Inspection firms and research groups need a compact tracked mobile platform to carry cameras, a scanner or a computer through plants, tunnels and muddy yards. People now carry this equipment in by hand, into places that are wet, steep or unsafe. The platform must turn on the spot in a corridor and ride over gravel without shaking the sensors badly. It takes commands from a radio handset or from the payload's computer. A stop button must cut the drive and hold the machine, even on a slope.

It is sold through robotics dealers, who service it with hand tools. They must be able to change a worn track without opening the sealed body.

The maker has a general metal shop. Local suppliers offer casting, moulding, extrusion, machining, printing, sheet work, coating and electronics assembly.

| Item | Target or limit |
|---|---|
| Volume | 300 a year |
| Factory cost | at most €4,500 |
| Length × width × height | at most 750 × 650 × 370 mm |
| Mass without payload | at most 65 kg |
| Payload | 25 kg |
| Ground clearance | at least 70 mm |
| Speed on level ground | 1 m/s |
| Slope with payload | 30°, up, down and held without power |
| Step with payload | 120 mm at a crawl |
| Supply and drive rating | 24 V, 500 W |
| Running time, mixed patrol | 1.5 h |
| Surroundings | IP67, −10 to 40 °C |
| Payload mounting | two rows of DIN 508 nuts for 8 mm slots, 232 mm apart, at least 400 mm long |
| Payload connection | 24 V, 10 A, CAN |

**Design reasoning**

## What slope, turn and bump ask

I design for 56 kg plus the 25 kg payload: 81 kg, or 795 N.

- **Slope:** 795 N × sin 30° = 397 N, or 199 N a side. On a drive radius of 57.3 mm that is 11.4 N·m per sprocket, before rolling losses.
- **Turning on the spot:** with friction 0.8 and 382 mm between end wheels, 795 × 0.8 × 0.382 / 4 = 61 N·m. Tracks on 442 mm centres need 137 N each, or 7.9 N·m.
- **Bump:** one wheel station takes half the weight, tripled: 1.19 kN.

## Main choices, sized at the limits

| Choice | Alternative | Why it loses |
|---|---|---|
| Motors lengthwise, right-angle gearboxes | Motors in line across the hull | Motor, brake and encoder are 175 mm long, so two need 350. At the full 650 mm width the hull has 375 inside, which leaves 12 mm a side for a gearbox |
| Sprocket at the rear | Sprocket at the front | Forward pull would run through the whole top run and the tensioner |
| Sprung arms | Fixed road wheels | Any stone under the middle wheel would lift that side by its full height; a sprung middle arm can rise by up to 19 mm |
| Welded steel box | Cast aluminium tub | A tool for a 617 mm long casting has only 300 parts a year to pay for it |

Aluminium sheet would make a lighter box, but at the specified 56 kg the mass limit doesn't demand it. Steel is cheaper and keeps its strength at the welds.

## A track that meets a step high up

The idler's axis is 244 mm above ground, and the track rises to it from the front wheel at about 60°. A 120 mm edge therefore meets sloping track. The bought rubber track has 40 links of 40 mm and is 100 mm wide.

Two springs of 16 N/mm, shut by 24 mm, push the idler fork with 768 N. The two runs pull back with about 1.5 times the track's tension, so the track carries roughly 500 N, less friction. In reverse or when braking, the ground gives at most about 400 N a side at friction 1 if both sides carry alike, so the fork then stays off its back stop. The fork can move 18 mm forwards. A jack screw and two clamped slots take up lasting stretch.

## Three stations that don't carry equal loads

Each side has three trailing arms, 97 mm long, with paired wheels. The guide lugs pass between the wheels. The track's tension lifts the front wheel with 500 × sin 60° = 430 N, against a weight share of 130 N. The front shock therefore has 1,000 N of preload and 210 N/mm. The middle one has 200 N and 55 N/mm; the rear, which bears the drive's pull, has 650 N and 210 N/mm.

The front arm stands steeper, at 63° instead of 35°, so that the lugs clear its pivot. It lifts only 11 mm, against 19 for the others.

## Turning a sprocket through a sealed wall

Two 250 W motors make up the 500 W. Through 19.7:1 each gives 17 N·m rated and 39 N·m peak, against 11.4 needed. At 1 m/s the sprocket turns at 167 rpm and the motor at 3,290.

The gearbox carries torque only. Two 6004 bearings in a turned housing take the track's pull. At peak that is at most 2 × 0.5 + 0.68 = 1.7 kN, acting 31 mm outside the outer bearing, with 25.5 mm between bearings. The outer one sees 1.7 × 56.5 / 25.5 = 3.8 kN, against a static rating of about 5 kN. The most loaded key is in the gearbox: 39 N·m / 7 mm / (17 × 2 mm) = 164 MPa at peak, on steel.

Two shaft seals stand in tandem with grease between them. An O-ring seals the flange, and bonded seals its screws.

## A dry box with a low floor and a flat deck

The floor lies 81 mm above ground. The lid squeezes a 3 mm foam gasket to 2 mm, set by steel rings at its 14 screws. Two membrane vents level the pressure. Payload rails are screwed on from below, so their slots stay clear for the nuts. Tripled, the payload puts 736 N on ten M5 screws, or 74 N each if it is centred. Even one alone would see only 736 N / 14.2 mm² = 52 MPa, and stainless steel bears 200.

## Materials and processes at 300 a year

| Pieces | Material and process | What that asks of the shape |
|---|---|---|
| Bow, stern, cradle | S235 sheet, 2 mm, laser and bend | Inside radius 2 mm |
| Hull sides | S355, 2.5 mm, laser | One flat plate for both sides |
| Carriers, arm plates | S355, 6 and 5 mm, laser | Pin holes reamed afterwards |
| Wheel axles, spacers | C45, turned | Plain steps |
| Pivot pins, end washers | Stainless 303, turned | Plain steps |
| Drive shaft | Stainless 420, turned, hardened, ground | Separate land for the seals |
| Housings, idlers, sprockets, guide blocks | 6061, turned or milled | Bores reached from the ends |
| Lid | 6061 plate, 6 mm, routed | Flat |
| Fenders | 5052, 2 mm, laser and bend | Four bends |
| Rails | 6063 profile, sawn | Constant section |
| Wheel hubs | PBT-GF30, moulded, seat bored | 0.7° draft |
| Tyres | CR rubber, moulded | Bonded against a lip |
| Hub, sprocket and fender caps, light bezel | ASA, moulded | Draft, even walls |

The cost aim decides where mould tools go. One hub serves all road wheels and return rollers, 4,800 a year, and one fender cap fits all four corners. Hull and fenders need no moulds. Tracks, gearmotors, shocks, bearings, battery and switchgear are bought.

## Power, stopping and leads

The 24 V, 30 Ah battery lies ahead of the motors and partly balances them. A 50 A fuse feeds a contactor for the drives and a fuse block for the rest. The payload socket has its own 15 A fuse, relay and CAN bus; the charge socket is keyed differently.

The stop button drops the contactor and lets the spring-applied brakes shut. Each holds 1 N·m × 19.7 = 19.7 N·m at the sprocket, against 11.4 on the slope.

Below 0 °C, or when full, the battery refuses braking current, so each driver has a 100 W resistor on the steel floor. Leads to the rear panel run through a clip on each side. Only the lamp's and aerial's leads leave the hull, through glands into the light bar.

## Building it and changing a track

1. Weld the hull, machine its bosses, test for leaks and coat it.
2. Fit resistors, panel parts and light bar.
3. Fit gearmotors, then drive housings. Press on the sprockets last, because they cover the housing screws; an anvil through the hollow gearbox backs the shaft.
4. Screw on the carriers with arms and inner wheels.
5. Slide on each track with its idler, then fit outer wheels and fenders.
6. Fit battery, electronics tray and lid.

For a new track, the dealer removes two skirt screws, slides the fender off its studs, and takes off the outer wheels and return roller, outer sprocket disc and tensioner. The hull stays shut.

## Check against the brief

| Target | Verdict |
|---|---|
| Size | Met: about 678 × 580 × 332 mm, of 750 × 650 × 370; 704 long with the tensioner fully forward |
| Mass | Not shown: 56 kg is specified, of at most 65, but the pieces' masses have to be summed; weigh the first one |
| Payload, mounting | Met: 25 kg; 445 mm rails on 232 mm centres |
| Clearance | Met standing, as clearance is measured: 81 mm, and about 78 with payload, since 795 N / 6 = 133 N on a rear wheel's 50 N/mm (210 / 2.06², for the arm's leverage) sinks it 3 mm. A hard bump leaves about 60 at the rear with its springs fully shut, so a stone can then strike the floor. That stays open: if the buyer wants 70 mm there too, the rear arms' travel must shrink or the floor rise, which would lift battery and payload and cost step height |
| Speed | Not shown: 1 m/s takes 3,290 rpm, and the motor reaches 3,300 only lightly loaded. At rated load, 2,500 rpm gives 0.76 m/s. Work out the speed under the tracks' drag with payload, then test it; if it falls short, the gear ratio must drop |
| 30° slope | Torque and holding met: 17 and 19.7 N·m against 11.4; grip (friction above 0.58) and tipping with a tall payload to be tested |
| 120 mm step | Missed: an estimated 90 mm at a crawl |
| 24 V, 500 W | Met as a rating: 2 × 250 W at 24 V; how long it lasts at 40 °C isn't shown |
| 1.5 h | To be tested: needs an average below 20 A; both motors at their rated 26 A last 1.15 h |
| IP67, −10 to 40 °C | To be tested |
| Payload connection | 24 V and CAN met; a steady 10 A in a warm hull to be tested. A blade fuse should carry only about 75% of its rating for long, so a 10 A one would be good for 7.5 A; this one is 15 A (10 / 0.75 = 13.3), on silicone leads of 1.5 mm² |
| Track change | Met, hull shut |
| Turning on the spot | Met: 7.9 of 17 N·m, in a circle of 2 × √(389² + 271²) = 948 mm with the tensioner forward |
| Ride on gravel; commands by radio and CAN | To be tested |
| 300 a year, €4,500 | Not costed, which must be done before release; sheet work, shared moulds and stock units serve it |

Weak spots, of which I accept all but the first two:

- The wheelbase limits the step. A longer one needs a longer track and scrubs more in turns. It must still grow, but the 46 mm between 704 and 750 fall short: pitched at about 30° over the edge, they add at most 46 × sin 30° = 23 mm, which makes 113. Would the buyer take a lower step or a longer platform? Either way, the step it climbs with payload, without tipping back, has to be worked out and tested.
- At 40 °C the sealed hull can't shed full rated heat for 1.5 h, so the drivers cut the current. The heat balance, resistors included, has to be worked out; if too little power is left for a patrol, motors and drivers need a better heat path to the hull.
- With a full battery, a long 30° descent gives 397 W at 1 m/s against 200 W of resistors, so speed falls to about half.
- Changing a gearmotor means removing the tray, the battery and that side's drive.
- The hull's outer sheets and the fenders need a separate brushing step, or their edges stay square.

The model that follows still has the short wheelbase. That holds up its release, unless the buyer settles for a lower step. So do the costing and the heat balance, which are still to be done.

design.py (build123d, millimetres) builds the pieces and their assembly, and ends with product, the parts list, where each made piece names the folder of its shop programs. Its other words: bodies: what moves as one, the first standing still; joins: how the copies of a body hold; joints: a tree, each at 0 in the pose drawn; stops: copies that meet at the end of a range; loops: pins that close a linkage; couples: gears, screws, belts and cables; rolls: how it runs on the floor; springs: their two ends; cables: drawn only; order: each copy with the way it comes from, and how far; show: about six seconds of the product at work; along: threaded on before the wire is fixed; bends: pressed aside as the other moves; carries: the load of its use; yearly: how many are made in a year; spec: the ratings, loads, sizes and flows of such a product; drives: what moves each axis; tools: tool points with their payload; tolerances: datums, sizes and fits that matter, by piece. Part 1 of 4:

FILE: design.py
"""Compact tracked mobile platform: a sealed skid-steer base with two sprung rubber tracks.

x runs rearwards and z up; the left side is -y. Pairs of sizes are (x, z) unless they say otherwise.
"""

import math

from build123d import *


# ---- Hull
HULL_HALF = 155
SIDE_T = 2.5
SHEET_T = 2
BEND_R = 2
EDGE_BREAK = 0.3  # on the cut edges of hull and fenders, which are too large to tumble: their blanks are brushed on both faces before bending
HULL_INSIDE = HULL_HALF - SIDE_T
FLOOR_Z = 81
DECK_Z = 272
NOSE_X = -296
NOSE_TOP, NOSE_BOTTOM = 242, 168
FLOOR_SEAM_X = 100
BOW = [(-248, DECK_Z), (NOSE_X, NOSE_TOP), (NOSE_X, NOSE_BOTTOM), (-243, FLOOR_Z), (FLOOR_SEAM_X, FLOOR_Z)]
STERN = [(FLOOR_SEAM_X, FLOOR_Z), (255, FLOOR_Z), (314, 132), (321, 154), (233, DECK_Z)]
FLOOR_TOP = FLOOR_Z + SHEET_T
BOSS_D, BOSS_PILOT, BOSS_THREAD = 22, 10, 18  # blind bosses that carry the track frames
RIB_XS, RIB_T, RIB_DEPTH, RIB_SNIPE = (-200, -60, 58), 4, 14, 4  # inside each wall, from floor to rim, behind the bosses
BEAM_X, BEAM_H, BEAM_BOSS_Z = 85, 40, 113  # across the floor, under the motors; it backs the boss beside each rear pivot
BOSSES = [(x, z) for x, heights in zip(RIB_XS, ((186,), (152, 196), (212,))) for z in heights] + [(BEAM_X, BEAM_BOSS_Z)]
VENT_AT = (-5, 220)  # high on each side, sheltered between two bosses
GLAND_HOLE = 12.3  # for M12 glands and vents

# ---- Deck
LID_T, LID_CHAMFER = 6, 0.4
LID_FRONT, LID_REAR, LID_HALF = -244.5, 229, 153.5  # a seam of 2.4 to the bow's and the stern's edge takes up the weldment's scatter
LID_SCREW_XS = (-238, -154, -68, 51, 137, 222.5)
LID_SCREW_Y = 146
LID_SCREWS = [(x, s * LID_SCREW_Y) for x in LID_SCREW_XS for s in (-1, 1)] + [(LID_SCREW_XS[0], 0), (LID_SCREW_XS[-1], 0)]
LID_HOLE, LID_RECESS_D, LID_RECESS = 5.5, 12, 4
LID_JACK_HOLES = [(x, y) for x in (LID_SCREW_XS[0], LID_SCREW_XS[-1]) for y in (-81, 81)]  # M4, to lift the lid off its gasket
GASKET_T, GASKET_FITTED, GASKET_STOP_D = 3, 2, 8  # closed-cell foam; a steel ring round each screw sets its squeeze
RIM_T = 5
RIM_TOP = DECK_Z - LID_T - GASKET_FITTED
HATCH_X, HATCH_L, HATCH_W = -8, 440, 272
RAIL_W, RAIL_H, RAIL_FLOOR = 40, 16, 5  # 1640 profile with an 8 mm T-slot, for DIN 508 and drop-in nuts
RAIL_FRONT, RAIL_REAR, RAIL_Y = -231, 214, 116
RAIL_LIP = 4.5  # thicker than the 4 high neck of a DIN 508 nut, which so stays under the rail's top
RAIL_SLOT = [(4.1, RAIL_H), (4.1, RAIL_H - RAIL_LIP), (9, RAIL_H - RAIL_LIP), (9, 7), (7, RAIL_FLOOR)]  # half of it: y, z
RAIL_VOID_Y, RAIL_VOID_W, RAIL_VOID_H = 14.5, 7, 12
RAIL_SCREW_XS = [-200 + 96 * i for i in range(5)]
RAIL_CAP_TOP, RAIL_CAP_FOOT, RAIL_CAP_BLEND = 7, 14, 0.8
RAIL_PEG, RAIL_PEG_GRIP = 10, 0.7
RAIL_SCREWS = [(x, s * RAIL_Y) for s in (-1, 1) for x in RAIL_SCREW_XS]  # from below, on bonded seals, so the slots stay clear

# ---- Tracks: 100 x 40 x 40 links
TRACK_Y = 221
TRACK_W, BAND_T = 100, 7
CHEVRONS, CHEVRON_H, CHEVRON_ROOT, CHEVRON_TIP, CHEVRON_SWEEP = 96, 8, 6.5, 4.5, 29
LUGS, LUG_PITCH, LUG_H = 40, 40, 20
LUG_ROOT, LUG_TIP = (26, 42), (8, 30)  # along and across the track
WHEEL_R = 41
AXLE_Z = CHEVRON_H + BAND_T + WHEEL_R
AXLE_XS = (-183, 5, 199)
IDLER, IDLER_R = (-293, 244), 47
ROLLER = (124, IDLER[1] + IDLER_R - WHEEL_R)
SPROCKET, SPROCKET_TEETH = (250, 166), 9
SPROCKET_R = round(SPROCKET_TEETH * LUG_PITCH / math.tau - BAND_T / 2, 1)
GUIDE_HALF = 23  # half the gap in which the lugs run

# ---- Wheels; widths are measured from the middle of the track
WHEEL_W, HUB_R, HUB_WALL = 21, 36, 3
HUB_LIP_R, HUB_LIP_W = 37.5, 2  # backs the tyre against the lugs' side load
WHEEL_BEARING = (17, 40, 12, 24.4)  # 6203: bore, outside, width, inner ring
WHEEL_BEARING_AT = 28
CIRCLIP = dict(groove=42.5, slot=1.85, t=1.75, width=3.9, lug=5.8, gap=7, hole=2.5)  # DIN 472 for a bore of 40
PLASTIC_SEAT_D = 39.92
DRAFT = 0.7
HUB_CAP = dict(r=37, crown=18, screw_r=29)
SPROCKET_CAP = dict(r=52, crown=26, screw_r=44)
CAP_H, CAP_WALL, CAP_FLOOR, CAP_SCREWS = 14, 2.5, 3, 6
CAP_PILOT, CAP_PILOT_DEPTH = 2.4, 8.5
CAP_FIELD, CAP_SPOKE = 0.9, 0.5  # depths of the fields between the screws and of the spokes that lead to them
WASHER_D, WASHER_T, WASHER_BORE, WASHER_SINK, END_THREAD = 24, 4.5, 6.6, 13.44, 14  # for ISO 10642 M6
COLLAR_D, JOURNAL_D, SPACER_BORE = 22, 16.99, 17.2
END_SHORT = 0.8  # pins and axles end short of what their screws clamp
AXLE_END = WHEEL_BEARING_AT + WHEEL_BEARING[2] - END_SHORT

# ---- Suspension
ARM_L, ARM_T, ARM_GAP = 97, 5, 16.5
ARM_FACE = ARM_GAP + ARM_T
SPACER_L = WHEEL_BEARING_AT - ARM_FACE
ARM_ANGLES = (63, 35, 35)  # below level; the front arm stands steeper, so the lugs pass its pivot at full lift
ARM_EYES = ((36, 15), (40, 0), (40, 0))  # along and across the arm
SHOCK_ANGLES = (50, 70, 70)  # above level
SHOCK_L, SHOCK_PIN = 100, 8
SHOCK_STROKES, SPRING_WIRES, SPRING_TURNS = (8, 9, 9), (6, 4.5, 6), 6.5  # the front and rear springs also bear the track's tension and pull
SPRING_FROM, SPRING_TO, SPRING_D = 28, 82, 30  # from the upper eye
BUMP_STOP_D, BUMP_STOP_PROUD, BUMP_CUP = 10, 2.5, (13, 3)  # a polyurethane ring in a cup of the spring's seat cushions the end of the stroke
CLEVIS_HALF = 7.8
PIVOT_D, PIVOT_SPIGOT, PIVOT_BOSS_HALF = 14, 10, 15.3
BUSH_D, BUSH_L, BUSH_FLANGE, BUSH_T, BUSH_CHAMFER = 16, 12, 22, 1, 1
CARRIER_T = 6
CARRIER_WINDOWS = [[(-112, 192), (-112, 156), (-82, 156), (-82, 192)], [(12, 212), (12, 172), (38, 172), (38, 212)], [(80, 214), (80, 174), (136, 174), (158, 204), (128, 226)]]
SKID_W, SKID_T, SKID_OUT, SKID_ANGLE = 20, 3, 14, 126  # the lugs slide on it when a step presses the track in at the front pivot
SKID_FLAT, SKID_RAMP, SKID_RAMP_ANGLE = (-16, 50), 18, 40  # along the track from that pivot

# ---- Idler and tensioner
IDLER_HALF, IDLER_GROOVE_D, IDLER_BORE, IDLER_SEAT_D = 42, 48, 34, 39.98
IDLER_AXLE_L, SLEEVE_BORE = 122, 12.3
FORK_T, FORK_H, FORK_GAP, FORK_BEND_R = 5, 40, 43, 6
FORK_NOSE, FORK_WEB = -29, 62  # from the idler's axis
IDLER_BEARING_AT = FORK_GAP - SPACER_L - WHEEL_BEARING[2]
IDLER_FLOAT = 0.3  # behind each outer ring: the bearings are pressed in on both rings until they meet the sleeve, so the axle nuts don't load their balls
IDLER_SHOULDER = IDLER_BEARING_AT - IDLER_FLOAT
FORK_X = IDLER[0] + FORK_WEB
# The fork slides on two rods in a guide block. Two springs push it forwards and take up what the arms let go; the rods' shoulders are its back stop
FORK_TRAVEL = (-18, 1)
ROD_Y, ROD_SHOULDER_D, ROD_SHOULDER_L = 20, 20, 32
IDLER_SPRING = dict(wire=3.5, outer=30, active_coils=5, free_length=58)  # 16 N/mm each; together they put 480 N into the track, more than the brake's 344 N of pull
GUIDE_L, GUIDE_W, GUIDE_H, GUIDE_KEEL = 96, 68, 28, (20, 26)  # the keel lies on the carrier: thickness and height
GUIDE_FRONT = FORK_X + ROD_SHOULDER_L + FORK_TRAVEL[1] + BUSH_T
GUIDE_X, GUIDE_REAR = GUIDE_FRONT + GUIDE_L / 2, GUIDE_FRONT + GUIDE_L
TENSION_TRAVEL = (-8, 20)  # of the block: forwards as the track stretches, back to fit it
CLAMP_Z, CLAMP_PITCH, CLAMP_SLOT = 216, 48, (TENSION_TRAVEL[1] - TENSION_TRAVEL[0] + 8.2, 8.6)
CLAMPS = [(GUIDE_X + sum(TENSION_TRAVEL) / 2 + s * CLAMP_PITCH / 2, CLAMP_Z) for s in (-1, 1)]
CARRIER_TOP = IDLER[1] - IDLER_SPRING["outer"] / 2 - 0.5  # the inner idler spring passes over it as the tensioner is slid on
JACK_Y, JACK_LUG_T, JACK_LUG_SIZE, JACK_L = 16, 8, 24, 50
JACK_LUG_X = GUIDE_REAR + TENSION_TRAVEL[1] + 4

# ---- Drive; lengths are measured outwards from the hull's side
HOUSING_FLANGE_D, HOUSING_FLANGE_T = 86, 16
HOUSING_SLEEVE_D, HOUSING_L, HOUSING_PCD = 51, 57.5, 62
SPIGOT_D, SPIGOT_SEAT = 41.94, 42.2  # the gearbox's spigot passes through the wall, and the housing centres on it
MOTOR_SCREWS, MOTOR_SCREW_POCKET = [(-28, 0), (28, 0)], (8, 3)  # they hold the gearmotor while the housing is off; their heads lie in its flange
DRIVE_BEARING = (20, 42, 12, 27)  # 6004
DRIVE_BEARINGS_AT, HOUSING_BORE = (3.5, 29), 41.98
SEAL_AT, SEAL_D, SEAL_W, SEAL_LIP_D, SEALS = 43, 35, 7, 31, 2  # DIN 3760, in tandem: the sprung lips face the water, and the room between them is packed with grease
SEAL_LAND_D = 19.92  # within the seals' h11, and under the bearing's bore, which passes over it without scoring it
ORING_BORE, ORING_CORD, ORING_GROOVE = 72, 2.5, (3.4, 2)
BONDED_SEAL_BORE, BONDED_SEAL_WEB, BONDED_SEAL_D, BONDED_SEAL_T = 5.7, 7.4, 10, 1  # under the screws of housing, lid and rails, whose holes lead into the hull
SHAFT_STUB_D, SHAFT_STUB_END, SHAFT_COLLAR_D, SHAFT_SEAT_D, SHAFT_SHOULDER = 14, -33, 25, 17, 58
SHIM_D, SHIM_T = 24, 1  # DIN 988, between that shoulder and the sprocket's hub
SPROCKET_AT = TRACK_Y - HULL_HALF
SPROCKET_HUB_D, SPROCKET_HUB_END = 32, 100
KEY_W, KEY_SUNK = 5, 3  # DIN 6885 A
KEYS = ((-18, SHAFT_STUB_D, 22), (79, SHAFT_SEAT_D, 36))  # middle, shaft and length
SPROCKET_TIP_R, POCKET_AT, POCKET_R = SPROCKET_R - 0.3, 44.5, 12.7  # the pockets' floors clear the lugs' tips as they swing in and out
LUG_LASH = 3.5  # degrees that a lug turns from the middle of its pocket until it bears
TOOTH_FLANK = math.degrees(math.atan2(LUG_ROOT[0] - LUG_TIP[0], 2 * LUG_H)) + LUG_LASH  # there the tooth's flank lies flat on the lug's
POCKET_MOUTH, TOOTH_KNEE, TOOTH_CORNER = 51, 6, 2
SPROCKET_RECESS_D, SPROCKET_PILOT_D, SPROCKET_PILOT_H = 55, 60, 3
DISC_T, DISC_BORE = 20, SPROCKET_PILOT_D + 0.1
DISC_SCREWS, DISC_SCREW_R, DISC_RECESS, DISC_THREAD = 3, 36, 6, 8
DISC_SCREW_ANGLES = [60 + 360 / DISC_SCREWS * k for k in range(DISC_SCREWS)]  # in the middle of a tooth
RATIO, MOTOR_D, MOTOR_L, MOTOR_FACE, MOTOR_INSET = 19.7, 80, 130, -52, 44
ENCODER_D, ENCODER_L, GEARBOX_THREAD = 40, 16, 14
GEARBOX_BACK_BORE = 20  # the output is hollow right through and open to the hull's inside, where an anvil backs the shaft as its sprocket is pressed on
BRAKE_D, BRAKE_L, BRAKE_DISC = 56, 29, (40, 5)  # between motor and encoder; springs shut it

# ---- Fenders
FENDER_T, FENDER_HALF, FENDER_TOP, FENDER_CHAMFER, FENDER_FOOT = 2, 66, 329, 20, 238
FENDER_KNEE = FENDER_TOP - FENDER_CHAMFER
FENDER_TOP_ENDS, FENDER_KNEE_ENDS, FENDER_WALL_ENDS = (-182, 166), (-217, 201), (-244, 226)
FENDER_STUDS = [(x, 250) for x in (-190, -110, 0, 170)]  # the inner wall hangs on them by keyholes, so the fender comes off with the hull shut
STUD_PILOT, STUD_NECK, STUD_HEAD, STUD_GAP, STUD_L, KEYHOLE_SLIDE = 6, 7, 12, FENDER_T + 0.4, 5, 10
SKIRT = [(-308.5, 245), (-229.5, 111.5), (229.5, 111.5), (307, 240)]
SKIRT_RADII = (23, 18, 18, 23)
SKIRT_REAR_TOP = (205, 301)
SKIRT_SLOTS = [(-128, 214, 64), (-83, 217, 52), (-38, 219.5, 40)]  # middle of the top end, height
SLOT_W, SLOT_LEAN = 10.5, 30
SKIRT_SCREWS = [(-133, 148), (162, 176)]
POST_D, POST_PILOT, POST_THREAD = 12, 8, 11
CLINCH = {3: (4.2, 6.3, 1.5), 4: (5.4, 7.9, 2)}  # self-clinching nuts: hole, outside, height
TRIM_W, TRIM_LIP, TRIM_ENDS = 8, 2, (-231, 214)
END_CAP_XS, END_CAP_T, END_CAP_WALL, END_CAP_FRONT, END_CAP_TAPER = (-166, 150), 2.8, 2.3, 3.5, 0.01
END_CAP_SIDE = [(0, 332), (0, 328), (42, 298), (61, 297), (66, 303), (22, 332)]  # from its inner edge
END_CAP_L = END_CAP_SIDE[-2][0]
END_CAP_SCREW, END_CAP_TOP_SCREW = (48, 302), 8  # all four caps are alike, with a screw in each leg
GRILLE = [((-14, 322.5), (14, 322.5)), ((14, 322.5), (18, 321.3)), ((18, 321.3), (53, 321.3)), ((-19, 317.7), (19, 317.7)), ((19, 317.7), (23, 316.5)), ((23, 316.5), (58, 316.5)),
          ((29, 311.5), (62, 311.5)), ((29, 311.5), (26, 316.5)), ((36, 311.5), (36, 321.3)), ((0, 317.7), (0, 322.5))]  # bars: y, z; the upper two step up in the middle
GRILLE_DEPTH = 10
END_CAP_SEAT = FENDER_HALF + END_CAP_WALL + END_CAP_TAPER * (END_CAP_L - END_CAP_SCREW[0])
END_CAP_TOP_SEAT = FENDER_TOP + END_CAP_T + END_CAP_TAPER * (FENDER_TOP_ENDS[1] - END_CAP_XS[1] - END_CAP_TOP_SCREW)

# ---- Light bar; its face leans forward
BEZEL_AT, BEZEL_LEAN = (-320.5, 211), 9
BEZEL_FACE_W, BEZEL_FACE_H, BEZEL_WALL, BEZEL_CORNER = 282, 45, 3, 3
BEZEL_BACK_H, BEZEL_BACK_Z = 70, 206
BEZEL_GASKET_WINDOW, BEZEL_GASKET_WINDOW_AT = (120, 60), (70, 205)  # one each side
BEZEL_X = NOSE_X - GASKET_FITTED
WINDOW, WINDOW_MOUTH, LENS, LENS_T = (236, 29), (252, 35), (244, 34), 3
CHIN_TOP, CHIN_BOTTOM, CHIN_ROOT = (73, -18), (53, -42), (169, 197)  # half width and height on the face; heights on the nose
CROWN_GROOVE, BEZEL_POCKETS = [(-2, 94), (31, 87)], [(-86, 177), (86, 177)]
LAMP_BOARD, LAMP_DEPTH, LAMP_Z, LAMP_SCREW_Y = (262, 22), 10, 213, 126
LAMP_HOLES, LAMP_LEAD = [(-LAMP_SCREW_Y, 0), (LAMP_SCREW_Y, 0)], (42, -5)
BEZEL_SCREWS = [(y, z) for y in (-139, 139) for z in (199, 221)] + [(0, 178), (0, 234)]  # y, z
CHIN_INSIDE, AERIAL_AT = 3.5, (30, 28)  # the aerial sticks inside the chin, clear of steel and copper: y, and down the face
GLANDS = [(-LAMP_LEAD[0], LAMP_Z + LAMP_LEAD[1]), (AERIAL_AT[0], 184)]  # y, z: lamp lead and aerial

# ---- Rear panel: y, and distance down the slope
SWITCH_AT, DISPLAY_AT, STOP_AT, SOCKETS_AT = (0, 27), (0, 65), (0, 110), [(-91, 72), (91, 72)]
DISPLAY, DISPLAY_CUTOUT = (62, 34), (56, 28)
DISPLAY_CLAMP_T, DISPLAY_SCREWS, DISPLAY_LEAD_X = 1.5, [(-8, 0), (8, 0)], -18  # a cup behind the panel draws it on its seal
DISPLAY_SCREEN, DISPLAY_SCREEN_X = (37, 20, 1), -4
SOCKET_FLANGE, SOCKET_PITCH, SOCKET_D = 30, 22, 20
SOCKET_KEYS = (180, 90)  # where the key stands in the charge and the payload socket, so neither takes the other's plug
INSERT_COLLAR = (8.5, 3)  # radius and length
SWITCH_DEEP, STOP_DEEP, DISPLAY_DEEP, SOCKET_DEEP = 30, 34, 14, 14
PANEL_SEAL_T, PANEL_SEAL_FITTED = 1, 0.8  # the flat rubber seal that each panel part is sold with

# ---- Battery and electronics; pairs are (x, y)
BATTERY, BATTERY_X = (210, 260, 105), -94
BATTERY_POLE_Y, BATTERY_POLE_Z, BATTERY_POLE_L = 20, 60, 10
CRADLE_H, CRADLE_PLAY, CRADLE_NOTCH = 20, 1, 12
BATTERY_TOP = FLOOR_TOP + SHEET_T + BATTERY[2]
PAD, PAD_FITTED, PAD_YS = (190, 24, 8), 6, (-45, 45)
TRAY, TRAY_X, TRAY_T = (272, 260), -89, 3
TRAY_Z = BATTERY_TOP + PAD_FITTED
TRAY_TOP = TRAY_Z + TRAY_T
TRAY_POSTS = [(TRAY_X + x, s * y) for x, y in ((-128, 110), (128, 32)) for s in (-1, 1)]
BOARD_T, BOARD_CORNER, STANDOFF_L, BOARD_HOLE_INSET = 1.6, 2, 8, 4.5
BOARD_Z = TRAY_Z + STANDOFF_L
DRIVER, DRIVERS_AT = (100, 68), [(-10, -92), (-10, 92)]
CONTROLLER, CONTROLLER_AT = (128, 76), (-134, -86)
DRIVER_PLUGS = {"supply": (31, 27), "motor": (43, 0), "resistor": (44.5, -17.5), "bus": (-44, 9), "encoder": (-44, -10)}
CONTROLLER_PLUGS = {"supply": (-49, 31), "switch": (-34, 31), "display": (-21, 31), "relay": (-10, 31), "stop": (3, 30), "coil": (15, 30), "brakes": (30, 31), "lamp": (-58, -16),
                    "left bus": (58, -18), "right bus": (58, 0), "payload": (58, 19), "radio": (-34, -32)}
HEAT_PAD, HEAT_PAD_X = (30, 44, 5.5), 15  # squeezed to 5 under the bridge
CONTACTOR_AT, MAIN_FUSE_AT, MINUS_BAR_AT, FUSE_BLOCK_AT, RECEIVER_AT = (-78, 0), (-8, -20), (-8, 20), (-140, 92), (-165, 0)
CONTACTOR_BODY, CONTACTOR_POSTS = (40, 40, 26), [(10, -10), (10, 10), (-12, 0)]  # in, out, coil
FUSE_BODY, FUSE_POSTS = (52, 22, 14), [(16, 0), (-16, 0)]
BAR_BODY, BAR_POSTS = (52, 18, 10), [(18, 0), (6, 0), (-6, 0), (-18, 0)]
BLOCK_BODY, BLOCK_POSTS = (66, 46, 18), [(24, -12), (24, 12), (4, -14), (-8, 12), (-24, -14)]  # plus, minus, charge, payload, logic
RELAY_AT, RELAY_BODY, RELAY_POSTS = (-121, 0), (28, 28, 24), [(7, 7), (7, -7), (-8, 0)]  # in, out, coil
DIODE_AT, DIODE_BODY, DIODE_POSTS = (-160, 44), (40, 22, 14), [(12, 0), (-12, 0)]  # in, out
CLIP_X, CLIP_Y, CLIP_Z, CLIP_BORE = 26, 43, 232, 11  # a clip each side holds the leads to the rear panel
RECEIVER, AERIAL_SIZE = (46, 26, 14), (36, 7, 0.5)
RESISTOR, RESISTOR_BODY, RESISTOR_EAR_T, RESISTOR_PITCH = (40, 165, 20), 130, 2, 150  # on the floor, which cools them, each on two welded studs
RESISTOR_XS, RESISTOR_LEADS = (130, 185), (12, 11)  # half the leads' spacing, and their height
RESISTOR_STUDS = [(x, s * RESISTOR_PITCH / 2) for x in RESISTOR_XS for s in (-1, 1)]
FOOT_T, TERMINAL_H = 4, 5
FEET = [(CONTACTOR_AT, (0, 27)), (MAIN_FUSE_AT, (32, 0)), (MINUS_BAR_AT, (32, 0)), (FUSE_BLOCK_AT, (39, 0)), (RELAY_AT, (0, 20)), (DIODE_AT, (26, 0))]  # and half the screw pitch
FOOT_SCREWS = [(x + s * dx, y + s * dy) for (x, y), (dx, dy) in FEET for s in (-1, 1)]

SIDES = (-1, 1)
UP = (Align.CENTER, Align.CENTER, Align.MIN)
DOWN = (Align.CENTER, Align.CENTER, Align.MAX)


# ======== Geometry that the pieces share

def polar(r, angle, about=(0, 0)):
    return about[0] + r * math.cos(math.radians(angle)), about[1] + r * math.sin(math.radians(angle))


def heading(a, b):
    return math.degrees(math.atan2(b[1] - a[1], b[0] - a[0]))


def inset(points, by):
    """An open polyline moved to its left."""
    ways = [heading(a, b) for a, b in zip(points, points[1:])]
    moved = []
    for point, before, after in zip(points, ways[:1] + ways, ways + ways[-1:]):
        half = ((after - before + 180) % 360 - 180) / 2
        moved.append(polar(by / math.cos(math.radians(half)), before + half + 90, point))
    return moved


def rounded(corners):
    """A face from corners (x, y) or (x, y, radius)."""
    with BuildSketch(mode=Mode.PRIVATE) as face:
        with BuildLine():
            Polyline(*[c[:2] for c in corners], close=True)
        make_face()
        for corner in corners:
            if corner[2:] and corner[2]:
                fillet(face.vertices().sort_by_distance((*corner[:2], 0))[0], corner[2])
    return face.sketch


def bent_section(points, t, r):
    """The section of a sheet that bends to the left; the points are on its outside."""
    def corners(line, radius):
        return [line[0], *[(*p, radius) for p in line[1:-1]], line[-1]]
    return rounded(corners(points, r + t) + corners(inset(points, t), r)[::-1])


def brushed(sheet, t):
    """A sheet piece of thickness t, with the edges of its outline and cut-outs broken on both faces."""
    def crosses(edge):
        return edge.geom_type == GeomType.LINE and abs(edge.length - t) < 1e-3
    with BuildPart() as piece:
        add(sheet)
        cut = [face for face in piece.faces() if len(face.edges()) > 3 and any(map(crosses, face.edges()))]
        chamfer([edge for face in cut for edge in face.edges() if not crosses(edge)], EDGE_BREAK)
    return piece.part


def wrap(circles):
    """Where a band round the circles (x, y, r), taken anticlockwise, leaves each: the angle of its outward normal."""
    return [heading(a, b) - math.degrees(math.acos((a[2] - b[2]) / math.dist(a[:2], b[:2]))) for a, b in zip(circles, circles[1:] + circles[:1])]


def wrapped(circles, grow=0):
    """The face inside that band."""
    leaves = wrap(circles)
    with BuildSketch(mode=Mode.PRIVATE) as face:
        with BuildLine():
            for i, (here, following) in enumerate(zip(circles, circles[1:] + circles[:1])):
                CenterArc(here[:2], here[2] + grow, leaves[i - 1], (leaves[i] - leaves[i - 1]) % 360)
                Line(polar(here[2] + grow, leaves[i], here), polar(following[2] + grow, leaves[i], following))
        make_face()
    return face.sketch


def turned(profile):
    """A half section (r, z), with corner radii where given, revolved about z."""
    with BuildPart(mode=Mode.PRIVATE) as piece:
        with BuildSketch(Plane.XZ):
            add(rounded(profile))
        revolve(axis=Axis.Z)
    return piece.part


def stepped(steps, lead=0.5):
    """The outline (r, z) of a shaft from steps (diameter, from, to), with a lead-in at each outer corner that has room for one."""
    sizes, line = [0, *[d for d, _, _ in steps], 0], []
    for (d, start, end), before, after in zip(steps, sizes, sizes[2:]):
        line += [(d / 2 - lead, start), (d / 2, start + lead)] if before < d - lead else [(d / 2, start)]
        line += [(d / 2, end - lead), (d / 2 - lead, end)] if after < d - lead else [(d / 2, end)]
    return line


def blind(d, depth, z, way, pitch):
    """The outline (r, z) of a tapped hole in the face z, from its mouth to the drill's point; way: the side that the metal is on."""
    core, drilled = (d - pitch) / 2, depth + 3 * pitch
    return [(d / 2, z), (d / 2, z + way * depth), (core, z + way * depth), (core, z + way * drilled), (0, z + way * (drilled + core * math.tan(math.radians(20))))]


def tapped_both_ends(steps):
    """A shaft with an M6 hole in each end."""
    return turned(blind(6, END_THREAD, steps[0][1], 1, 1)[::-1] + stepped(steps) + blind(6, END_THREAD, steps[-1][2], -1, 1))


def board_holes(size, at=(0, 0)):
    return [(at[0] + i * (size[0] / 2 - BOARD_HOLE_INSET), at[1] + j * (size[1] / 2 - BOARD_HOLE_INSET)) for i in SIDES for j in SIDES]


def panel(at):
    """A plane on the outside of the rear panel, at y and so far below its upper end."""
    way = heading(STERN[-2], STERN[-1])
    x, z = polar(-at[1], way, STERN[-1])
    nx, nz = polar(1, way - 90)
    return Plane((x, at[0], z), x_dir=(0, 1, 0), z_dir=(nx, 0, nz))


def seated(at):
    return panel(at).offset(PANEL_SEAL_FITTED)


BEZEL_FACE = Plane((BEZEL_AT[0], 0, BEZEL_AT[1]), x_dir=(0, -1, 0), z_dir=(-math.cos(math.radians(BEZEL_LEAN)), 0, -math.sin(math.radians(BEZEL_LEAN))))
NOSE_FACE = Plane((NOSE_X, 0, 0), x_dir=(0, -1, 0), z_dir=(-1, 0, 0))
BEZEL_BACK = NOSE_FACE.offset(GASKET_FITTED)
PIVOTS = [polar(-ARM_L, -angle, (x, AXLE_Z)) for x, angle in zip(AXLE_XS, ARM_ANGLES)]
LOWER_EYES = [polar(across, 90 - angle, polar(along, -angle, pivot)) for pivot, angle, (along, across) in zip(PIVOTS, ARM_ANGLES, ARM_EYES)]
UPPER_EYES = [polar(SHOCK_L, angle, eye) for eye, angle in zip(LOWER_EYES, SHOCK_ANGLES)]
TRACK_WHEELS = [(AXLE_XS[0], AXLE_Z, WHEEL_R), (AXLE_XS[-1], AXLE_Z, WHEEL_R), (*SPROCKET, SPROCKET_R), (*ROLLER, WHEEL_R), (*IDLER, IDLER_R)]
STANDOFFS = [p for at in DRIVERS_AT for p in board_holes(DRIVER, at)] + board_holes(CONTROLLER, CONTROLLER_AT)


def arm_swing(k):
    """The angle through which an arm rises until its shock absorber is shut."""
    lever, frame = math.dist(PIVOTS[k], LOWER_EYES[k]), math.dist(PIVOTS[k], UPPER_EYES[k])
    opened, shut = (math.acos((lever ** 2 + frame ** 2 - length ** 2) / (2 * lever * frame)) for length in (SHOCK_L, SHOCK_L - SHOCK_STROKES[k]))
    return math.floor(math.degrees(opened - shut) * 10) / 10


def track_runs():
    """The cord line from where it meets the sprocket on: for each wheel its arc, then the straight run that leaves it."""
    leaves, runs = wrap(TRACK_WHEELS), []
    for i in (2, 3, 4, 0, 1):
        here, following = TRACK_WHEELS[i], TRACK_WHEELS[(i + 1) % 5]
        arc = math.radians((leaves[i] - leaves[i - 1]) % 360) * (here[2] + BAND_T / 2)
        runs.append((here, leaves[i - 1], leaves[i], arc, math.dist(polar(here[2], leaves[i], here), polar(following[2], leaves[i], following))))
    return runs


TRACK_RUNS = track_runs()
TRACK_L = sum(run[3] + run[4] for run in TRACK_RUNS)
SPROCKET_PHASE = TRACK_RUNS[0][1]  # the first lug sits where the track meets the sprocket


def on_track(s):
    """A frame on the track's inner face, s along its cords: x points out of the loop and y the way it runs."""
    s %= TRACK_L
    for wheel, meets, leaves, arc, straight in TRACK_RUNS:
        if s <= arc + straight + 1e-6:
            angle = meets + math.degrees(min(s, arc) / (wheel[2] + BAND_T / 2))
            return Location(polar(max(s - arc, 0), leaves + 90, polar(wheel[2], angle, wheel)), angle)
        s -= arc + straight


# ======== Hull

def hull_side_as_cut():
    front, rear = inset(BOW, SHEET_T)[0], inset(STERN, SHEET_T)[-1]
    outer = BEND_R + SHEET_T
    with BuildPart() as side:
        with BuildSketch():
            add(rounded([(front[0], RIM_TOP), front, BOW[0], *[(*p, outer) for p in BOW[1:-1] + STERN[1:-1]], STERN[-1], rear, (rear[0], RIM_TOP)]))
            with Locations(SPROCKET):
                Circle(SPIGOT_SEAT / 2, mode=Mode.SUBTRACT)
                with PolarLocations(HOUSING_PCD / 2, 4, 45):
                    Circle(2.9, mode=Mode.SUBTRACT)
                with Locations(*MOTOR_SCREWS):
                    Circle(2.4, mode=Mode.SUBTRACT)
            with Locations(*BOSSES):
                Circle(BOSS_PILOT / 2 + 0.1, mode=Mode.SUBTRACT)
            with Locations(*FENDER_STUDS):
                Circle(STUD_PILOT / 2 + 0.1, mode=Mode.SUBTRACT)
            with Locations(VENT_AT):
                Circle(GLAND_HOLE / 2, mode=Mode.SUBTRACT)
        extrude(amount=SIDE_T / 2, both=True)
    return side.part


def make_hull_side():
    return brushed(hull_side_as_cut(), SIDE_T)


def bow_sheet_as_cut():
    with BuildPart() as bow:
        with BuildSketch(Plane.XZ):
            add(bent_section(BOW, SHEET_T, BEND_R))
        extrude(amount=HULL_INSIDE, both=True)
        with BuildSketch(NOSE_FACE):
            with Locations(*BEZEL_SCREWS):
                Circle(2.5)
            with Locations(*[(-y, z) for y, z in GLANDS]):
                Circle(GLAND_HOLE / 2)
        extrude(amount=-SHEET_T, mode=Mode.SUBTRACT)
    return bow.part


def make_bow_sheet():
    return brushed(bow_sheet_as_cut(), SHEET_T)


def stern_sheet_as_cut():
    with BuildPart() as stern:
        with BuildSketch(Plane.XZ):
            add(bent_section(STERN, SHEET_T, BEND_R))
        extrude(amount=HULL_INSIDE, both=True)
        with BuildSketch(panel(SWITCH_AT)):
            Circle(9.65)
        with BuildSketch(panel(STOP_AT)):
            Circle(8.15)
        with BuildSketch(panel(DISPLAY_AT)):
            RectangleRounded(*DISPLAY_CUTOUT, 0.5)
        with BuildSketch(*[panel(at) for at in SOCKETS_AT]):
            Circle(SOCKET_D / 2 + 0.25)
            with GridLocations(SOCKET_PITCH, SOCKET_PITCH, 2, 2):
                Circle(CLINCH[3][0] / 2)
        extrude(amount=-SHEET_T, mode=Mode.SUBTRACT)
    return stern.part


def make_stern_sheet():
    return brushed(stern_sheet_as_cut(), SHEET_T)


def make_deck_rim():
    def under(a, b):
        return a[0] + (b[0] - a[0]) * (RIM_TOP - a[1]) / (b[1] - a[1])
    front, rear = under(*inset(BOW, SHEET_T)[:2]), under(*inset(STERN, SHEET_T)[-2:])
    with BuildPart() as rim:
        with BuildSketch():
            with Locations(((front + rear) / 2, 0)):
                Rectangle(rear - front, 2 * HULL_INSIDE)
            with Locations((HATCH_X, 0)):
                RectangleRounded(HATCH_L, HATCH_W, 10, mode=Mode.SUBTRACT)
            with Locations(*LID_SCREWS):
                Circle(2.5, mode=Mode.SUBTRACT)  # M5
        extrude(amount=RIM_T)
    return rim.part


def make_hull_rib():
    """x runs inwards from the wall and y up from the floor; the corners are sniped for the wall's seams."""
    height = RIM_TOP - RIM_T - FLOOR_TOP
    with BuildPart() as rib:
        with BuildSketch():
            Rectangle(RIB_DEPTH, height, align=Align.MIN)
        extrude(amount=RIB_T / 2, both=True)
        chamfer(rib.edges().filter_by(Axis.Z).group_by(Axis.X)[0], RIB_SNIPE)
    return rib.part


def make_floor_beam():
    """x runs across the hull and y up from the floor; the corners are sniped for the walls' seams."""
    with BuildPart() as beam:
        with BuildSketch():
            Rectangle(2 * HULL_INSIDE, BEAM_H, align=(Align.CENTER, Align.MIN))
        extrude(amount=RIB_T / 2, both=True)
        chamfer(beam.edges().filter_by(Axis.Z).group_by(Axis.Y)[0], RIB_SNIPE)
    return beam.part


BOSS_L = TRACK_Y - CARRIER_T / 2 - HULL_HALF
BOSS_STEPS = [(BOSS_PILOT, 0.5 - SIDE_T, 0), (BOSS_D, 0, BOSS_L)]
TRAY_POST_STEPS = [(POST_D, 0, TRAY_Z - FLOOR_TOP)]


def make_hull_boss():
    return turned([(0, BOSS_STEPS[0][1])] + stepped(BOSS_STEPS) + blind(8, BOSS_THREAD, BOSS_L, -1, 1.25))


STUD_STEPS = [(STUD_HEAD, -STUD_L, -STUD_GAP), (STUD_NECK, -STUD_GAP, 0), (STUD_PILOT, 0, SIDE_T - 0.5)]
STUD_LINE = [(STUD_HEAD / 2, -STUD_L)] + stepped(STUD_STEPS, 0.3)[2:4] + [(STUD_NECK / 2, -STUD_GAP), (STUD_NECK / 2, 0)] + stepped(STUD_STEPS, 0.3)[-3:]


def make_fender_stud():
    """z runs into the hull's side."""
    return turned([(0, -STUD_L), *STUD_LINE, (0, STUD_STEPS[-1][2])])


def make_tray_post():
    return turned([(0, 0)] + stepped(TRAY_POST_STEPS) + blind(5, POST_THREAD, TRAY_POST_STEPS[0][2], -1, 0.8))


CRADLE_HALF = [size / 2 + CRADLE_PLAY + SHEET_T for size in BATTERY[:2]]


def make_battery_cradle():
    with BuildPart() as cradle:
        for plane, half, length in ((Plane.XZ, *CRADLE_HALF), (Plane.YZ, *CRADLE_HALF[::-1])):
            with BuildSketch(plane):
                add(bent_section([(-half, CRADLE_H), (-half, 0), (half, 0), (half, CRADLE_H)], SHEET_T, BEND_R))
            extrude(amount=length - CRADLE_NOTCH, both=True)
        with BuildSketch():
            RectangleRounded(BATTERY[0] - 50, BATTERY[1] - 50, 15)
        extrude(amount=SHEET_T, mode=Mode.SUBTRACT)
    return cradle.part


def lid_outline(longer=0):
    front, rear = LID_FRONT - longer, LID_REAR + longer
    return rounded([(front, -LID_HALF, 2), (rear, -LID_HALF, 2), (rear, LID_HALF, 2), (front, LID_HALF, 2)])


def make_lid_gasket():
    with BuildPart() as gasket:
        with BuildSketch():
            add(lid_outline(1))
            with Locations((HATCH_X, 0)):
                RectangleRounded(HATCH_L, HATCH_W, 10, mode=Mode.SUBTRACT)
            with Locations(*LID_SCREWS):
                Circle(GASKET_STOP_D / 2, mode=Mode.SUBTRACT)
        extrude(amount=GASKET_T)
    return gasket.part


def make_deck_lid():
    with BuildPart() as lid:
        with BuildSketch():
            add(lid_outline())
            with Locations(*LID_SCREWS, *RAIL_SCREWS):
                Circle(LID_HOLE / 2, mode=Mode.SUBTRACT)
            with Locations(*LID_JACK_HOLES):
                Circle(2, mode=Mode.SUBTRACT)  # M4
        extrude(amount=-LID_T)
        chamfer([edge for face in lid.faces().filter_by(Axis.Z) for edge in face.outer_wire().edges()], LID_CHAMFER)
        for d, depth, taper in ((LID_RECESS_D, LID_RECESS, 0), (LID_RECESS_D + 2 * LID_CHAMFER, LID_CHAMFER, 45)):  # the recesses, and their mouths
            with BuildSketch():
                for x, y in LID_SCREWS:
                    if x in (LID_SCREW_XS[0], LID_SCREW_XS[-1]):  # open to the edge
                        with Locations((x + math.copysign(LID_RECESS_D / 2, x), y)):
                            SlotCenterToCenter(LID_RECESS_D, d)
                    else:
                        with Locations((x, y)):
                            Circle(d / 2)
            extrude(amount=-depth, taper=taper, mode=Mode.SUBTRACT)
    return lid.part


def rail_section():
    half = RAIL_W / 2
    slot = [(*p, 0.5) for p in RAIL_SLOT]
    with BuildSketch(mode=Mode.PRIVATE) as section:
        add(rounded([(-half, 0, 1), (half, 0, 1), (half, RAIL_H, 1), *slot, *[(-y, z, r) for y, z, r in slot[::-1]], (-half, RAIL_H, 1)]))
        with Locations((-RAIL_VOID_Y, RAIL_H / 2), (RAIL_VOID_Y, RAIL_H / 2)):
            RectangleRounded(RAIL_VOID_W, RAIL_VOID_H, 1, mode=Mode.SUBTRACT)
    return section.sketch


def make_rail():
    with BuildPart() as rail:
        with BuildSketch(Plane.YZ.offset(RAIL_FRONT)):
            add(rail_section())
        extrude(amount=RAIL_REAR - RAIL_FRONT)
        with Locations(*[(x, 0, RAIL_FLOOR) for x in RAIL_SCREW_XS]):
            Hole(2.5, RAIL_FLOOR)  # M5
    return rail.part


def rail_cap_outside():
    with BuildPart(mode=Mode.PRIVATE) as cap:
        with BuildSketch(Plane.YZ):
            with Locations((0, RAIL_H / 2)):
                RectangleRounded(RAIL_W, RAIL_H, 1)
        extrude(amount=RAIL_CAP_FOOT, taper=DRAFT)
        split(bisect_by=Plane((RAIL_CAP_TOP, 0, RAIL_H), z_dir=(-RAIL_H, 0, RAIL_CAP_TOP - RAIL_CAP_FOOT)))
        fillet(cap.faces().sort_by(Axis.X)[-1].edges(), RAIL_CAP_BLEND)
    return cap.part


def make_rail_cap():
    voids, wall = [(s * RAIL_VOID_Y, RAIL_H / 2) for s in SIDES], 1.3
    with BuildPart(mode=Mode.PRIVATE) as hollow:
        for places, width, start in ((voids, RAIL_VOID_W - 2 * wall, -RAIL_PEG), ([(0, RAIL_H / 2)], 2 * RAIL_VOID_Y - RAIL_VOID_W, 0)):
            with BuildSketch(Plane.YZ.offset(start)):
                with Locations(*places):
                    RectangleRounded(width, RAIL_VOID_H - 2 * wall * (start < 0), 0.8)
            extrude(amount=RAIL_CAP_FOOT - start, taper=DRAFT)
        with BuildSketch(Plane.XZ):
            Polygon((-RAIL_PEG, 0), (RAIL_CAP_FOOT - 2, 0), (RAIL_CAP_TOP - 2.4, RAIL_H), (-RAIL_PEG, RAIL_H), align=None)
        extrude(amount=RAIL_W, both=True, mode=Mode.INTERSECT)
    with BuildPart() as cap:
        add(rail_cap_outside())
        with BuildSketch(Plane.YZ):  # two soft pegs, squeezed into the profile's voids
            with Locations(*voids):
                RectangleRounded(RAIL_VOID_W + RAIL_PEG_GRIP, RAIL_VOID_H + RAIL_PEG_GRIP, 1.2)
        extrude(amount=-RAIL_PEG, taper=0.55)
        chamfer(cap.edges().group_by(Axis.X)[0], 0.4)
        add(hollow.part, mode=Mode.SUBTRACT)
    return cap.part

# ======== Fenders: x as on the robot, y from the middle of the track

def fender_line(grow=0):
    """The fender's outside across the track (y, z), from the foot of one wall over the top to the other."""
    top = FENDER_HALF - FENDER_CHAMFER
    return inset([(FENDER_HALF, FENDER_FOOT), (FENDER_HALF, FENDER_KNEE), (top, FENDER_TOP), (-top, FENDER_TOP), (-FENDER_HALF, FENDER_KNEE), (-FENDER_HALF, FENDER_FOOT)], -grow)


FENDER_SETBACK = (BEND_R + FENDER_T) * math.tan(math.pi / 8)  # from a corner to the start of its bend
WALL_TOP = FENDER_KNEE - FENDER_SETBACK
SKIRT_EDGE = [(FENDER_KNEE_ENDS[0], WALL_TOP), *SKIRT, SKIRT_REAR_TOP]
END_CAP_SCREWS = [(x + way * END_CAP_SCREW[0], END_CAP_SCREW[1]) for x, way in zip(END_CAP_XS, SIDES)]


def fender_sheet(edge_break=0):
    """The right one; the ends of its top lie in the caps."""
    line, (front, rear), (wall_front, wall_rear) = fender_line(), FENDER_KNEE_ENDS, FENDER_WALL_ENDS
    ends = [None, FENDER_KNEE_ENDS, FENDER_TOP_ENDS, FENDER_TOP_ENDS, FENDER_KNEE_ENDS]
    with BuildPart() as fender:
        with BuildSketch(Plane.XZ.offset(-FENDER_HALF)):  # the skirt
            add(rounded([SKIRT_EDGE[0], *[(*p, r) for p, r in zip(SKIRT, SKIRT_RADII)], SKIRT_REAR_TOP, (rear, WALL_TOP)]))
            for x, z, height in SKIRT_SLOTS:
                foot = x + height * math.tan(math.radians(SLOT_LEAN))
                add(rounded([(x - SLOT_W / 2, z, 2), (foot - SLOT_W / 2, z - height, 2), (foot + SLOT_W / 2 - 1, z - height + 2, 2), (x + SLOT_W / 2, z, 2)]), mode=Mode.SUBTRACT)
            with Locations(*SKIRT_SCREWS):
                Circle(2.75, mode=Mode.SUBTRACT)
            with Locations(*END_CAP_SCREWS):
                Circle(CLINCH[3][0] / 2, mode=Mode.SUBTRACT)
        extrude(amount=FENDER_T)
        with BuildSketch(Plane.XZ.offset(FENDER_HALF)):  # the wall against the hull
            add(rounded([(front, WALL_TOP), (wall_front, 290, 12), (wall_front, FENDER_FOOT, 3), (wall_rear, FENDER_FOOT, 3), (wall_rear, 290, 12), (rear, WALL_TOP)]))
            with Locations(*[(x - KEYHOLE_SLIDE, z) for x, z in FENDER_STUDS]):
                Circle(STUD_HEAD / 2 + 0.6, mode=Mode.SUBTRACT)
                with Locations((KEYHOLE_SLIDE / 2 + 0.5, 0)):
                    SlotCenterToCenter(KEYHOLE_SLIDE + 1, STUD_NECK + 0.6, mode=Mode.SUBTRACT)
            with Locations(*END_CAP_SCREWS):
                Circle(CLINCH[3][0] / 2, mode=Mode.SUBTRACT)
        extrude(amount=-FENDER_T)
        if edge_break:
            chamfer([edge for face in fender.faces().filter_by(Axis.Y) for edge in face.edges() if not edge.is_closed and edge.center().Z < WALL_TOP - 1], edge_break)
        for k in (1, 2, 3):  # chamfers and top
            way, width = heading(line[k], line[k + 1]), math.dist(line[k], line[k + 1]) - FENDER_SETBACK
            with BuildSketch(Plane((0, *line[k]), x_dir=(1, 0, 0), z_dir=(0, *polar(1, way + 90)))):
                Polygon((ends[k][0], FENDER_SETBACK), (ends[k][1], FENDER_SETBACK), (ends[k + 1][1], width), (ends[k + 1][0], width), align=None)
            extrude(amount=FENDER_T)
        for k in (1, 2, 3, 4):  # bends
            before = heading(line[k - 1], line[k])
            centre = polar(BEND_R + FENDER_T, before + 90, polar(-FENDER_SETBACK, before, line[k]))
            with BuildSketch(Plane.YZ.offset(ends[k][0])):
                with Locations(centre):
                    Circle(BEND_R + FENDER_T)
                    Circle(BEND_R, mode=Mode.SUBTRACT)
                Polygon(centre, polar(10, before - 90, centre), polar(10, before - 45, centre), align=None, mode=Mode.INTERSECT)
            extrude(amount=ends[k][1] - ends[k][0])
        with Locations(*[(x + way * END_CAP_TOP_SCREW, 0, FENDER_TOP) for x, way in zip(END_CAP_XS, SIDES)]):
            Hole(CLINCH[3][0] / 2, FENDER_T)
    return fender.part


def make_right_fender():
    return fender_sheet(EDGE_BREAK)


def make_left_fender():
    with BuildPart() as fender:
        add(mirror(make_right_fender(), Plane.XZ, mode=Mode.PRIVATE))
    return fender.part


def make_edge_trim():
    def inside(by):
        line = inset(SKIRT_EDGE, by)
        return rounded([line[0], *[(*p, r - by) for p, r in zip(line[1:-1], SKIRT_RADII)], line[-1]])
    with BuildPart() as trim:
        with BuildSketch(Plane.XZ):
            add(inside(-TRIM_LIP))
            add(inside(TRIM_W - TRIM_LIP), mode=Mode.SUBTRACT)
            with Locations((sum(TRIM_ENDS) / 2, FENDER_TOP)):  # it ends at the caps
                Rectangle(TRIM_ENDS[1] - TRIM_ENDS[0], 100, mode=Mode.SUBTRACT)
        extrude(amount=FENDER_T / 2 + TRIM_LIP, both=True)
        with BuildSketch(Plane.XZ):
            add(inside(0))
        extrude(amount=FENDER_T / 2 - 0.02, both=True, mode=Mode.SUBTRACT)
    return trim.part


def tunnel(top, side, taper):
    """A solid along the fender: its section stands so far outside the fender's top at the fender's end and outside its walls at the cap's tip, and grows by taper a mm."""
    with BuildPart(mode=Mode.PRIVATE) as solid:
        for x in (0, END_CAP_L):
            up, out = top + taper * (x - FENDER_TOP_ENDS[1] + END_CAP_XS[1]), side + taper * (x - END_CAP_L)
            half, high, diagonal = FENDER_HALF + out, FENDER_TOP + up, FENDER_HALF + FENDER_KNEE + out * math.sqrt(2)
            r = max(BEND_R + FENDER_T + side - 0.5, 1)
            corners = [(half, FENDER_FOOT, 0), (half, diagonal - half, r), (diagonal - high, high, r)]
            with BuildSketch(Plane.YZ.offset(x)):
                add(rounded(corners + [(-y, z, r) for y, z, r in corners[::-1]]))
        loft(ruled=True)
    return solid.part


def across_cap(corners):
    with BuildPart(mode=Mode.PRIVATE) as solid:
        with BuildSketch(Plane.XZ):
            add(rounded(corners))
        extrude(amount=FENDER_HALF + 30, both=True)
    return solid.part


def behind_slope(depth):
    """All that lies so far behind the cap's sloping face, measured along x."""
    (x0, z0), (x1, z1) = END_CAP_SIDE[-1], END_CAP_SIDE[-2]
    low, high = ((x0 + (x1 - x0) * (z - z0) / (z1 - z0) - depth, z) for z in (FENDER_KNEE - 20, z0 + 2))
    return across_cap([(-1, low[1]), low, high, (-1, high[1])])


def fender_cap_outside():
    with BuildPart(mode=Mode.PRIVATE) as outside:
        add(tunnel(END_CAP_T, END_CAP_WALL, -END_CAP_TAPER))
        add(across_cap(END_CAP_SIDE), mode=Mode.INTERSECT)
    return outside.part


def fender_cap_room():
    """The hollow behind the grille, and the slot for the fender's edge."""
    with BuildPart(mode=Mode.PRIVATE) as grille:
        add(tunnel(-FENDER_T - 0.2, -FENDER_T - 0.1, END_CAP_TAPER))
        add(behind_slope(GRILLE_DEPTH), mode=Mode.SUBTRACT)
    with BuildPart(mode=Mode.PRIVATE) as room:
        add(tunnel(0.03, 0, -END_CAP_TAPER))
        add(behind_slope(END_CAP_FRONT), mode=Mode.INTERSECT)
        add(grille.part, mode=Mode.SUBTRACT)
    return room.part


def fender_cap_blank():
    with BuildPart(mode=Mode.PRIVATE) as openings:
        add(tunnel(-FENDER_T - 2.2, -FENDER_T - 2.2, END_CAP_TAPER))
        for a, b in GRILLE + [((-a[0], a[1]), (-b[0], b[1])) for a, b in GRILLE if a[0] + b[0]]:
            for x in (0, END_CAP_L):
                thick = 2.8 - 2 * END_CAP_TAPER * x
                with BuildSketch(Plane.YZ.offset(x)):
                    with Locations(Location(((a[0] + b[0]) / 2, (a[1] + b[1]) / 2), heading(a, b))):
                        Rectangle(math.dist(a, b) + thick / 3, thick)
            loft(ruled=True, mode=Mode.SUBTRACT)
        add(behind_slope(GRILLE_DEPTH), mode=Mode.SUBTRACT)
    with BuildPart(mode=Mode.PRIVATE) as cap:
        add(fender_cap_outside())
        add(fender_cap_room(), mode=Mode.SUBTRACT)
        add(openings.part, mode=Mode.SUBTRACT)
    return cap.part


END_CAP_SEATS = [*[Plane((END_CAP_SCREW[0], s * END_CAP_SEAT, END_CAP_SCREW[1]), z_dir=(0, s, 0)) for s in SIDES], Plane((END_CAP_TOP_SCREW, 0, END_CAP_TOP_SEAT))]


def make_fender_cap():
    """x runs from its inner edge to its tip."""
    with BuildPart() as cap:
        add(fender_cap_blank())
        with Locations(*END_CAP_SEATS):
            CounterSinkHole(1.7, 3.4, END_CAP_T + 1, 90)
    return cap.part


SKIRT_POST_L = FENDER_HALF - FENDER_T - CARRIER_T / 2
SKIRT_POST_STEPS = [(POST_PILOT, 1 - CARRIER_T, 0), (POST_D, 0, SKIRT_POST_L)]


def make_skirt_post():
    return turned([(0, SKIRT_POST_STEPS[0][1])] + stepped(SKIRT_POST_STEPS) + blind(4, POST_THREAD, SKIRT_POST_L, -1, 0.7))


# ======== Light bar

def chin(raised, narrower, r=0):
    """The chin's outline on the face, with its lower edge raised, its slanted sides moved in and its lower corners rounded."""
    top = CHIN_TOP[0] - narrower
    bottom = CHIN_BOTTOM[0] - narrower + raised * (CHIN_TOP[0] - CHIN_BOTTOM[0]) / (CHIN_TOP[1] - CHIN_BOTTOM[1])
    return rounded([(-top, CHIN_TOP[1]), (-bottom, CHIN_BOTTOM[1] + raised, r), (bottom, CHIN_BOTTOM[1] + raised, r), (top, CHIN_TOP[1])])


def bezel_body(wall):
    """The frustum and its chin, so much under their outside. Inside, the walls run into the face with a radius of half their thickness."""
    corner = BEZEL_CORNER if wall else 0
    with BuildPart(mode=Mode.PRIVATE) as frustum:
        with BuildSketch(BEZEL_BACK):
            with Locations((0, BEZEL_BACK_Z + wall / 8)):
                RectangleRounded(2 * HULL_HALF - 2.3 * wall, BEZEL_BACK_H - 2.3 * wall, BEZEL_CORNER)
        with BuildSketch(BEZEL_FACE.offset(-wall)):
            RectangleRounded(BEZEL_FACE_W - 1.1 * wall, BEZEL_FACE_H - 1.3 * wall, BEZEL_CORNER)
        loft(ruled=True)
        if wall:
            fillet(frustum.faces().sort_by(Axis.X)[0].edges(), wall / 2)
    with BuildPart(mode=Mode.PRIVATE) as body:
        top, bottom, foot = CHIN_TOP[0] + 12 - 1.3 * wall, CHIN_BOTTOM[0] + 7 - wall / 6, CHIN_ROOT[0] + 1.3 * wall
        with BuildSketch(BEZEL_BACK):
            add(rounded([(-top, CHIN_ROOT[1]), (-bottom, foot, corner), (bottom, foot, corner), (top, CHIN_ROOT[1])]))
        with BuildSketch(BEZEL_FACE.offset(-CHIN_INSIDE if wall else 1)):
            add(chin(1.3 * wall, 0.8 * wall, corner))
        loft(ruled=True)
        if wall:
            fillet(body.faces().sort_by(Axis.X)[0].edges().sort_by(Axis.Z)[:-1], wall / 2)
        add(frustum.part)
    return body.part


def bezel_outside():
    top = (BEZEL_FACE * Pos(0, BEZEL_FACE_H / 2)).position
    crown = Plane(top, x_dir=(BEZEL_X - top.X, 0, NOSE_TOP - 1 - top.Z), z_dir=(top.Z - NOSE_TOP + 1, 0, BEZEL_X - top.X))
    with BuildPart(mode=Mode.PRIVATE) as bezel:
        add(bezel_body(0))
        for height, shrink in ((1, 3.6), (-0.8, 4.4)):  # the sunk name field
            with BuildSketch(BEZEL_FACE.offset(height)):
                add(chin(shrink, 1.6 * shrink))
        loft(ruled=True, mode=Mode.SUBTRACT)
        for depth, size in ((0, WINDOW_MOUTH), (BEZEL_WALL - 0.6, (WINDOW[0] + 0.4, WINDOW[1] + 0.4)), (BEZEL_WALL, WINDOW)):
            with BuildSketch(BEZEL_FACE.offset(-depth)):
                RectangleRounded(*size, 2)
        loft(ruled=True, mode=Mode.SUBTRACT)
        for s in SIDES:  # two slanted grooves on top
            for height, half in ((0.5, 2.6), (-1.1, 0.9)):
                with BuildSketch(crown.offset(height)):
                    add(rounded([(x, s * y + d * half) for (x, y), d in zip(CROWN_GROOVE + CROWN_GROOVE[::-1], (-1, -1, 1, 1))]))
            loft(ruled=True, mode=Mode.SUBTRACT)
        with BuildSketch(BEZEL_BACK.offset(BEZEL_WALL)):  # two pockets underneath
            with Locations(*BEZEL_POCKETS):
                Circle(2.5)
        extrude(amount=10, taper=-1, mode=Mode.SUBTRACT)
    return bezel.part


def bezel_room():
    with BuildPart(mode=Mode.PRIVATE) as room:
        add(bezel_body(BEZEL_WALL))
        for depth, places, d in ((0, BEZEL_SCREWS, 9), (0, BEZEL_POCKETS, 9), (LAMP_DEPTH, [(y, LAMP_Z) for y, _ in LAMP_HOLES], 6.5)):  # bosses
            with BuildSketch(BEZEL_BACK.offset(depth)):
                with Locations(*places):
                    Circle(d / 2)
            extrude(amount=30 - depth, taper=-DRAFT, mode=Mode.SUBTRACT)
        for y, z in BEZEL_SCREWS:  # for heat-set inserts M4, cored on down to the wall
            floor = BEZEL_X - BEZEL_AT[0] + (z - BEZEL_AT[1]) * math.tan(math.radians(BEZEL_LEAN)) - BEZEL_WALL - 0.5
            under_crown = z > BEZEL_AT[1] + BEZEL_FACE_H / 2
            for depth, r, drop in ((0, 2.53, 0), (6.5, 2.46, 0), (7, 2.1, 0), (18, 1, 0.95) if under_crown else (floor, 1.8, 0)):
                with BuildSketch(BEZEL_BACK.offset(depth)):
                    with Locations((y, z - drop)):
                        Circle(r)
            loft(ruled=True)
        with BuildSketch(BEZEL_BACK.offset(LAMP_DEPTH)):
            with Locations(*[(y, LAMP_Z) for y, _ in LAMP_HOLES]):
                Circle(CAP_PILOT / 2)
        extrude(amount=CAP_PILOT_DEPTH)
    return room.part


def make_bezel():
    with BuildPart() as bezel:
        add(bezel_outside())
        add(bezel_room(), mode=Mode.SUBTRACT)
    return bezel.part


def bezel_gasket_outline():
    """The bezel's back, with a tab under its chin."""
    edge, chin_edge, tab = BEZEL_BACK_H / 2, CHIN_ROOT[0] - BEZEL_BACK_Z, CHIN_BOTTOM[0] + 7
    half = [(tab, chin_edge, 3), (tab + 4, -edge, 3), (HULL_HALF, -edge, 3), (HULL_HALF, edge, 3)]
    return half + [(-x, y, r) for x, y, r in half[::-1]]


def make_bezel_gasket():
    with BuildPart() as gasket:
        with BuildSketch():
            add(rounded(bezel_gasket_outline()))
            with Locations(*[(s * BEZEL_GASKET_WINDOW_AT[0], BEZEL_GASKET_WINDOW_AT[1] - BEZEL_BACK_Z) for s in SIDES]):
                RectangleRounded(*BEZEL_GASKET_WINDOW, 5, mode=Mode.SUBTRACT)
            with Locations(*[(y, z - BEZEL_BACK_Z) for y, z in BEZEL_SCREWS]):
                Circle(GASKET_STOP_D / 2, mode=Mode.SUBTRACT)
        extrude(amount=GASKET_T)
    return gasket.part


def make_lens():
    with BuildPart() as lens:
        with BuildSketch():
            RectangleRounded(*LENS, 2)
        extrude(amount=LENS_T)
    return lens.part


def bare_board(size, holes):
    with BuildPart() as board:
        with BuildSketch():
            RectangleRounded(*size, BOARD_CORNER)
            with Locations(*holes):
                Circle(1.6, mode=Mode.SUBTRACT)
        extrude(amount=BOARD_T)
    return board.part


def make_lamp_board():
    return bare_board(LAMP_BOARD, LAMP_HOLES)


def make_driver_board():
    return bare_board(DRIVER, board_holes(DRIVER))


def make_controller_board():
    return bare_board(CONTROLLER, board_holes(CONTROLLER))


def make_tray():
    with BuildPart() as tray:
        with BuildSketch():
            with Locations((TRAY_X, 0)):
                RectangleRounded(*TRAY, 10)
            for d, places in ((6, TRAY_POSTS), (4.2, STANDOFFS), (CLINCH[4][0], FOOT_SCREWS)):
                with Locations(*places):
                    Circle(d / 2, mode=Mode.SUBTRACT)
        extrude(amount=TRAY_T)
    return tray.part


def make_battery_pad():
    with BuildPart() as pad:
        with BuildSketch():
            RectangleRounded(*PAD[:2], 3)
        extrude(amount=PAD[2])
    return pad.part
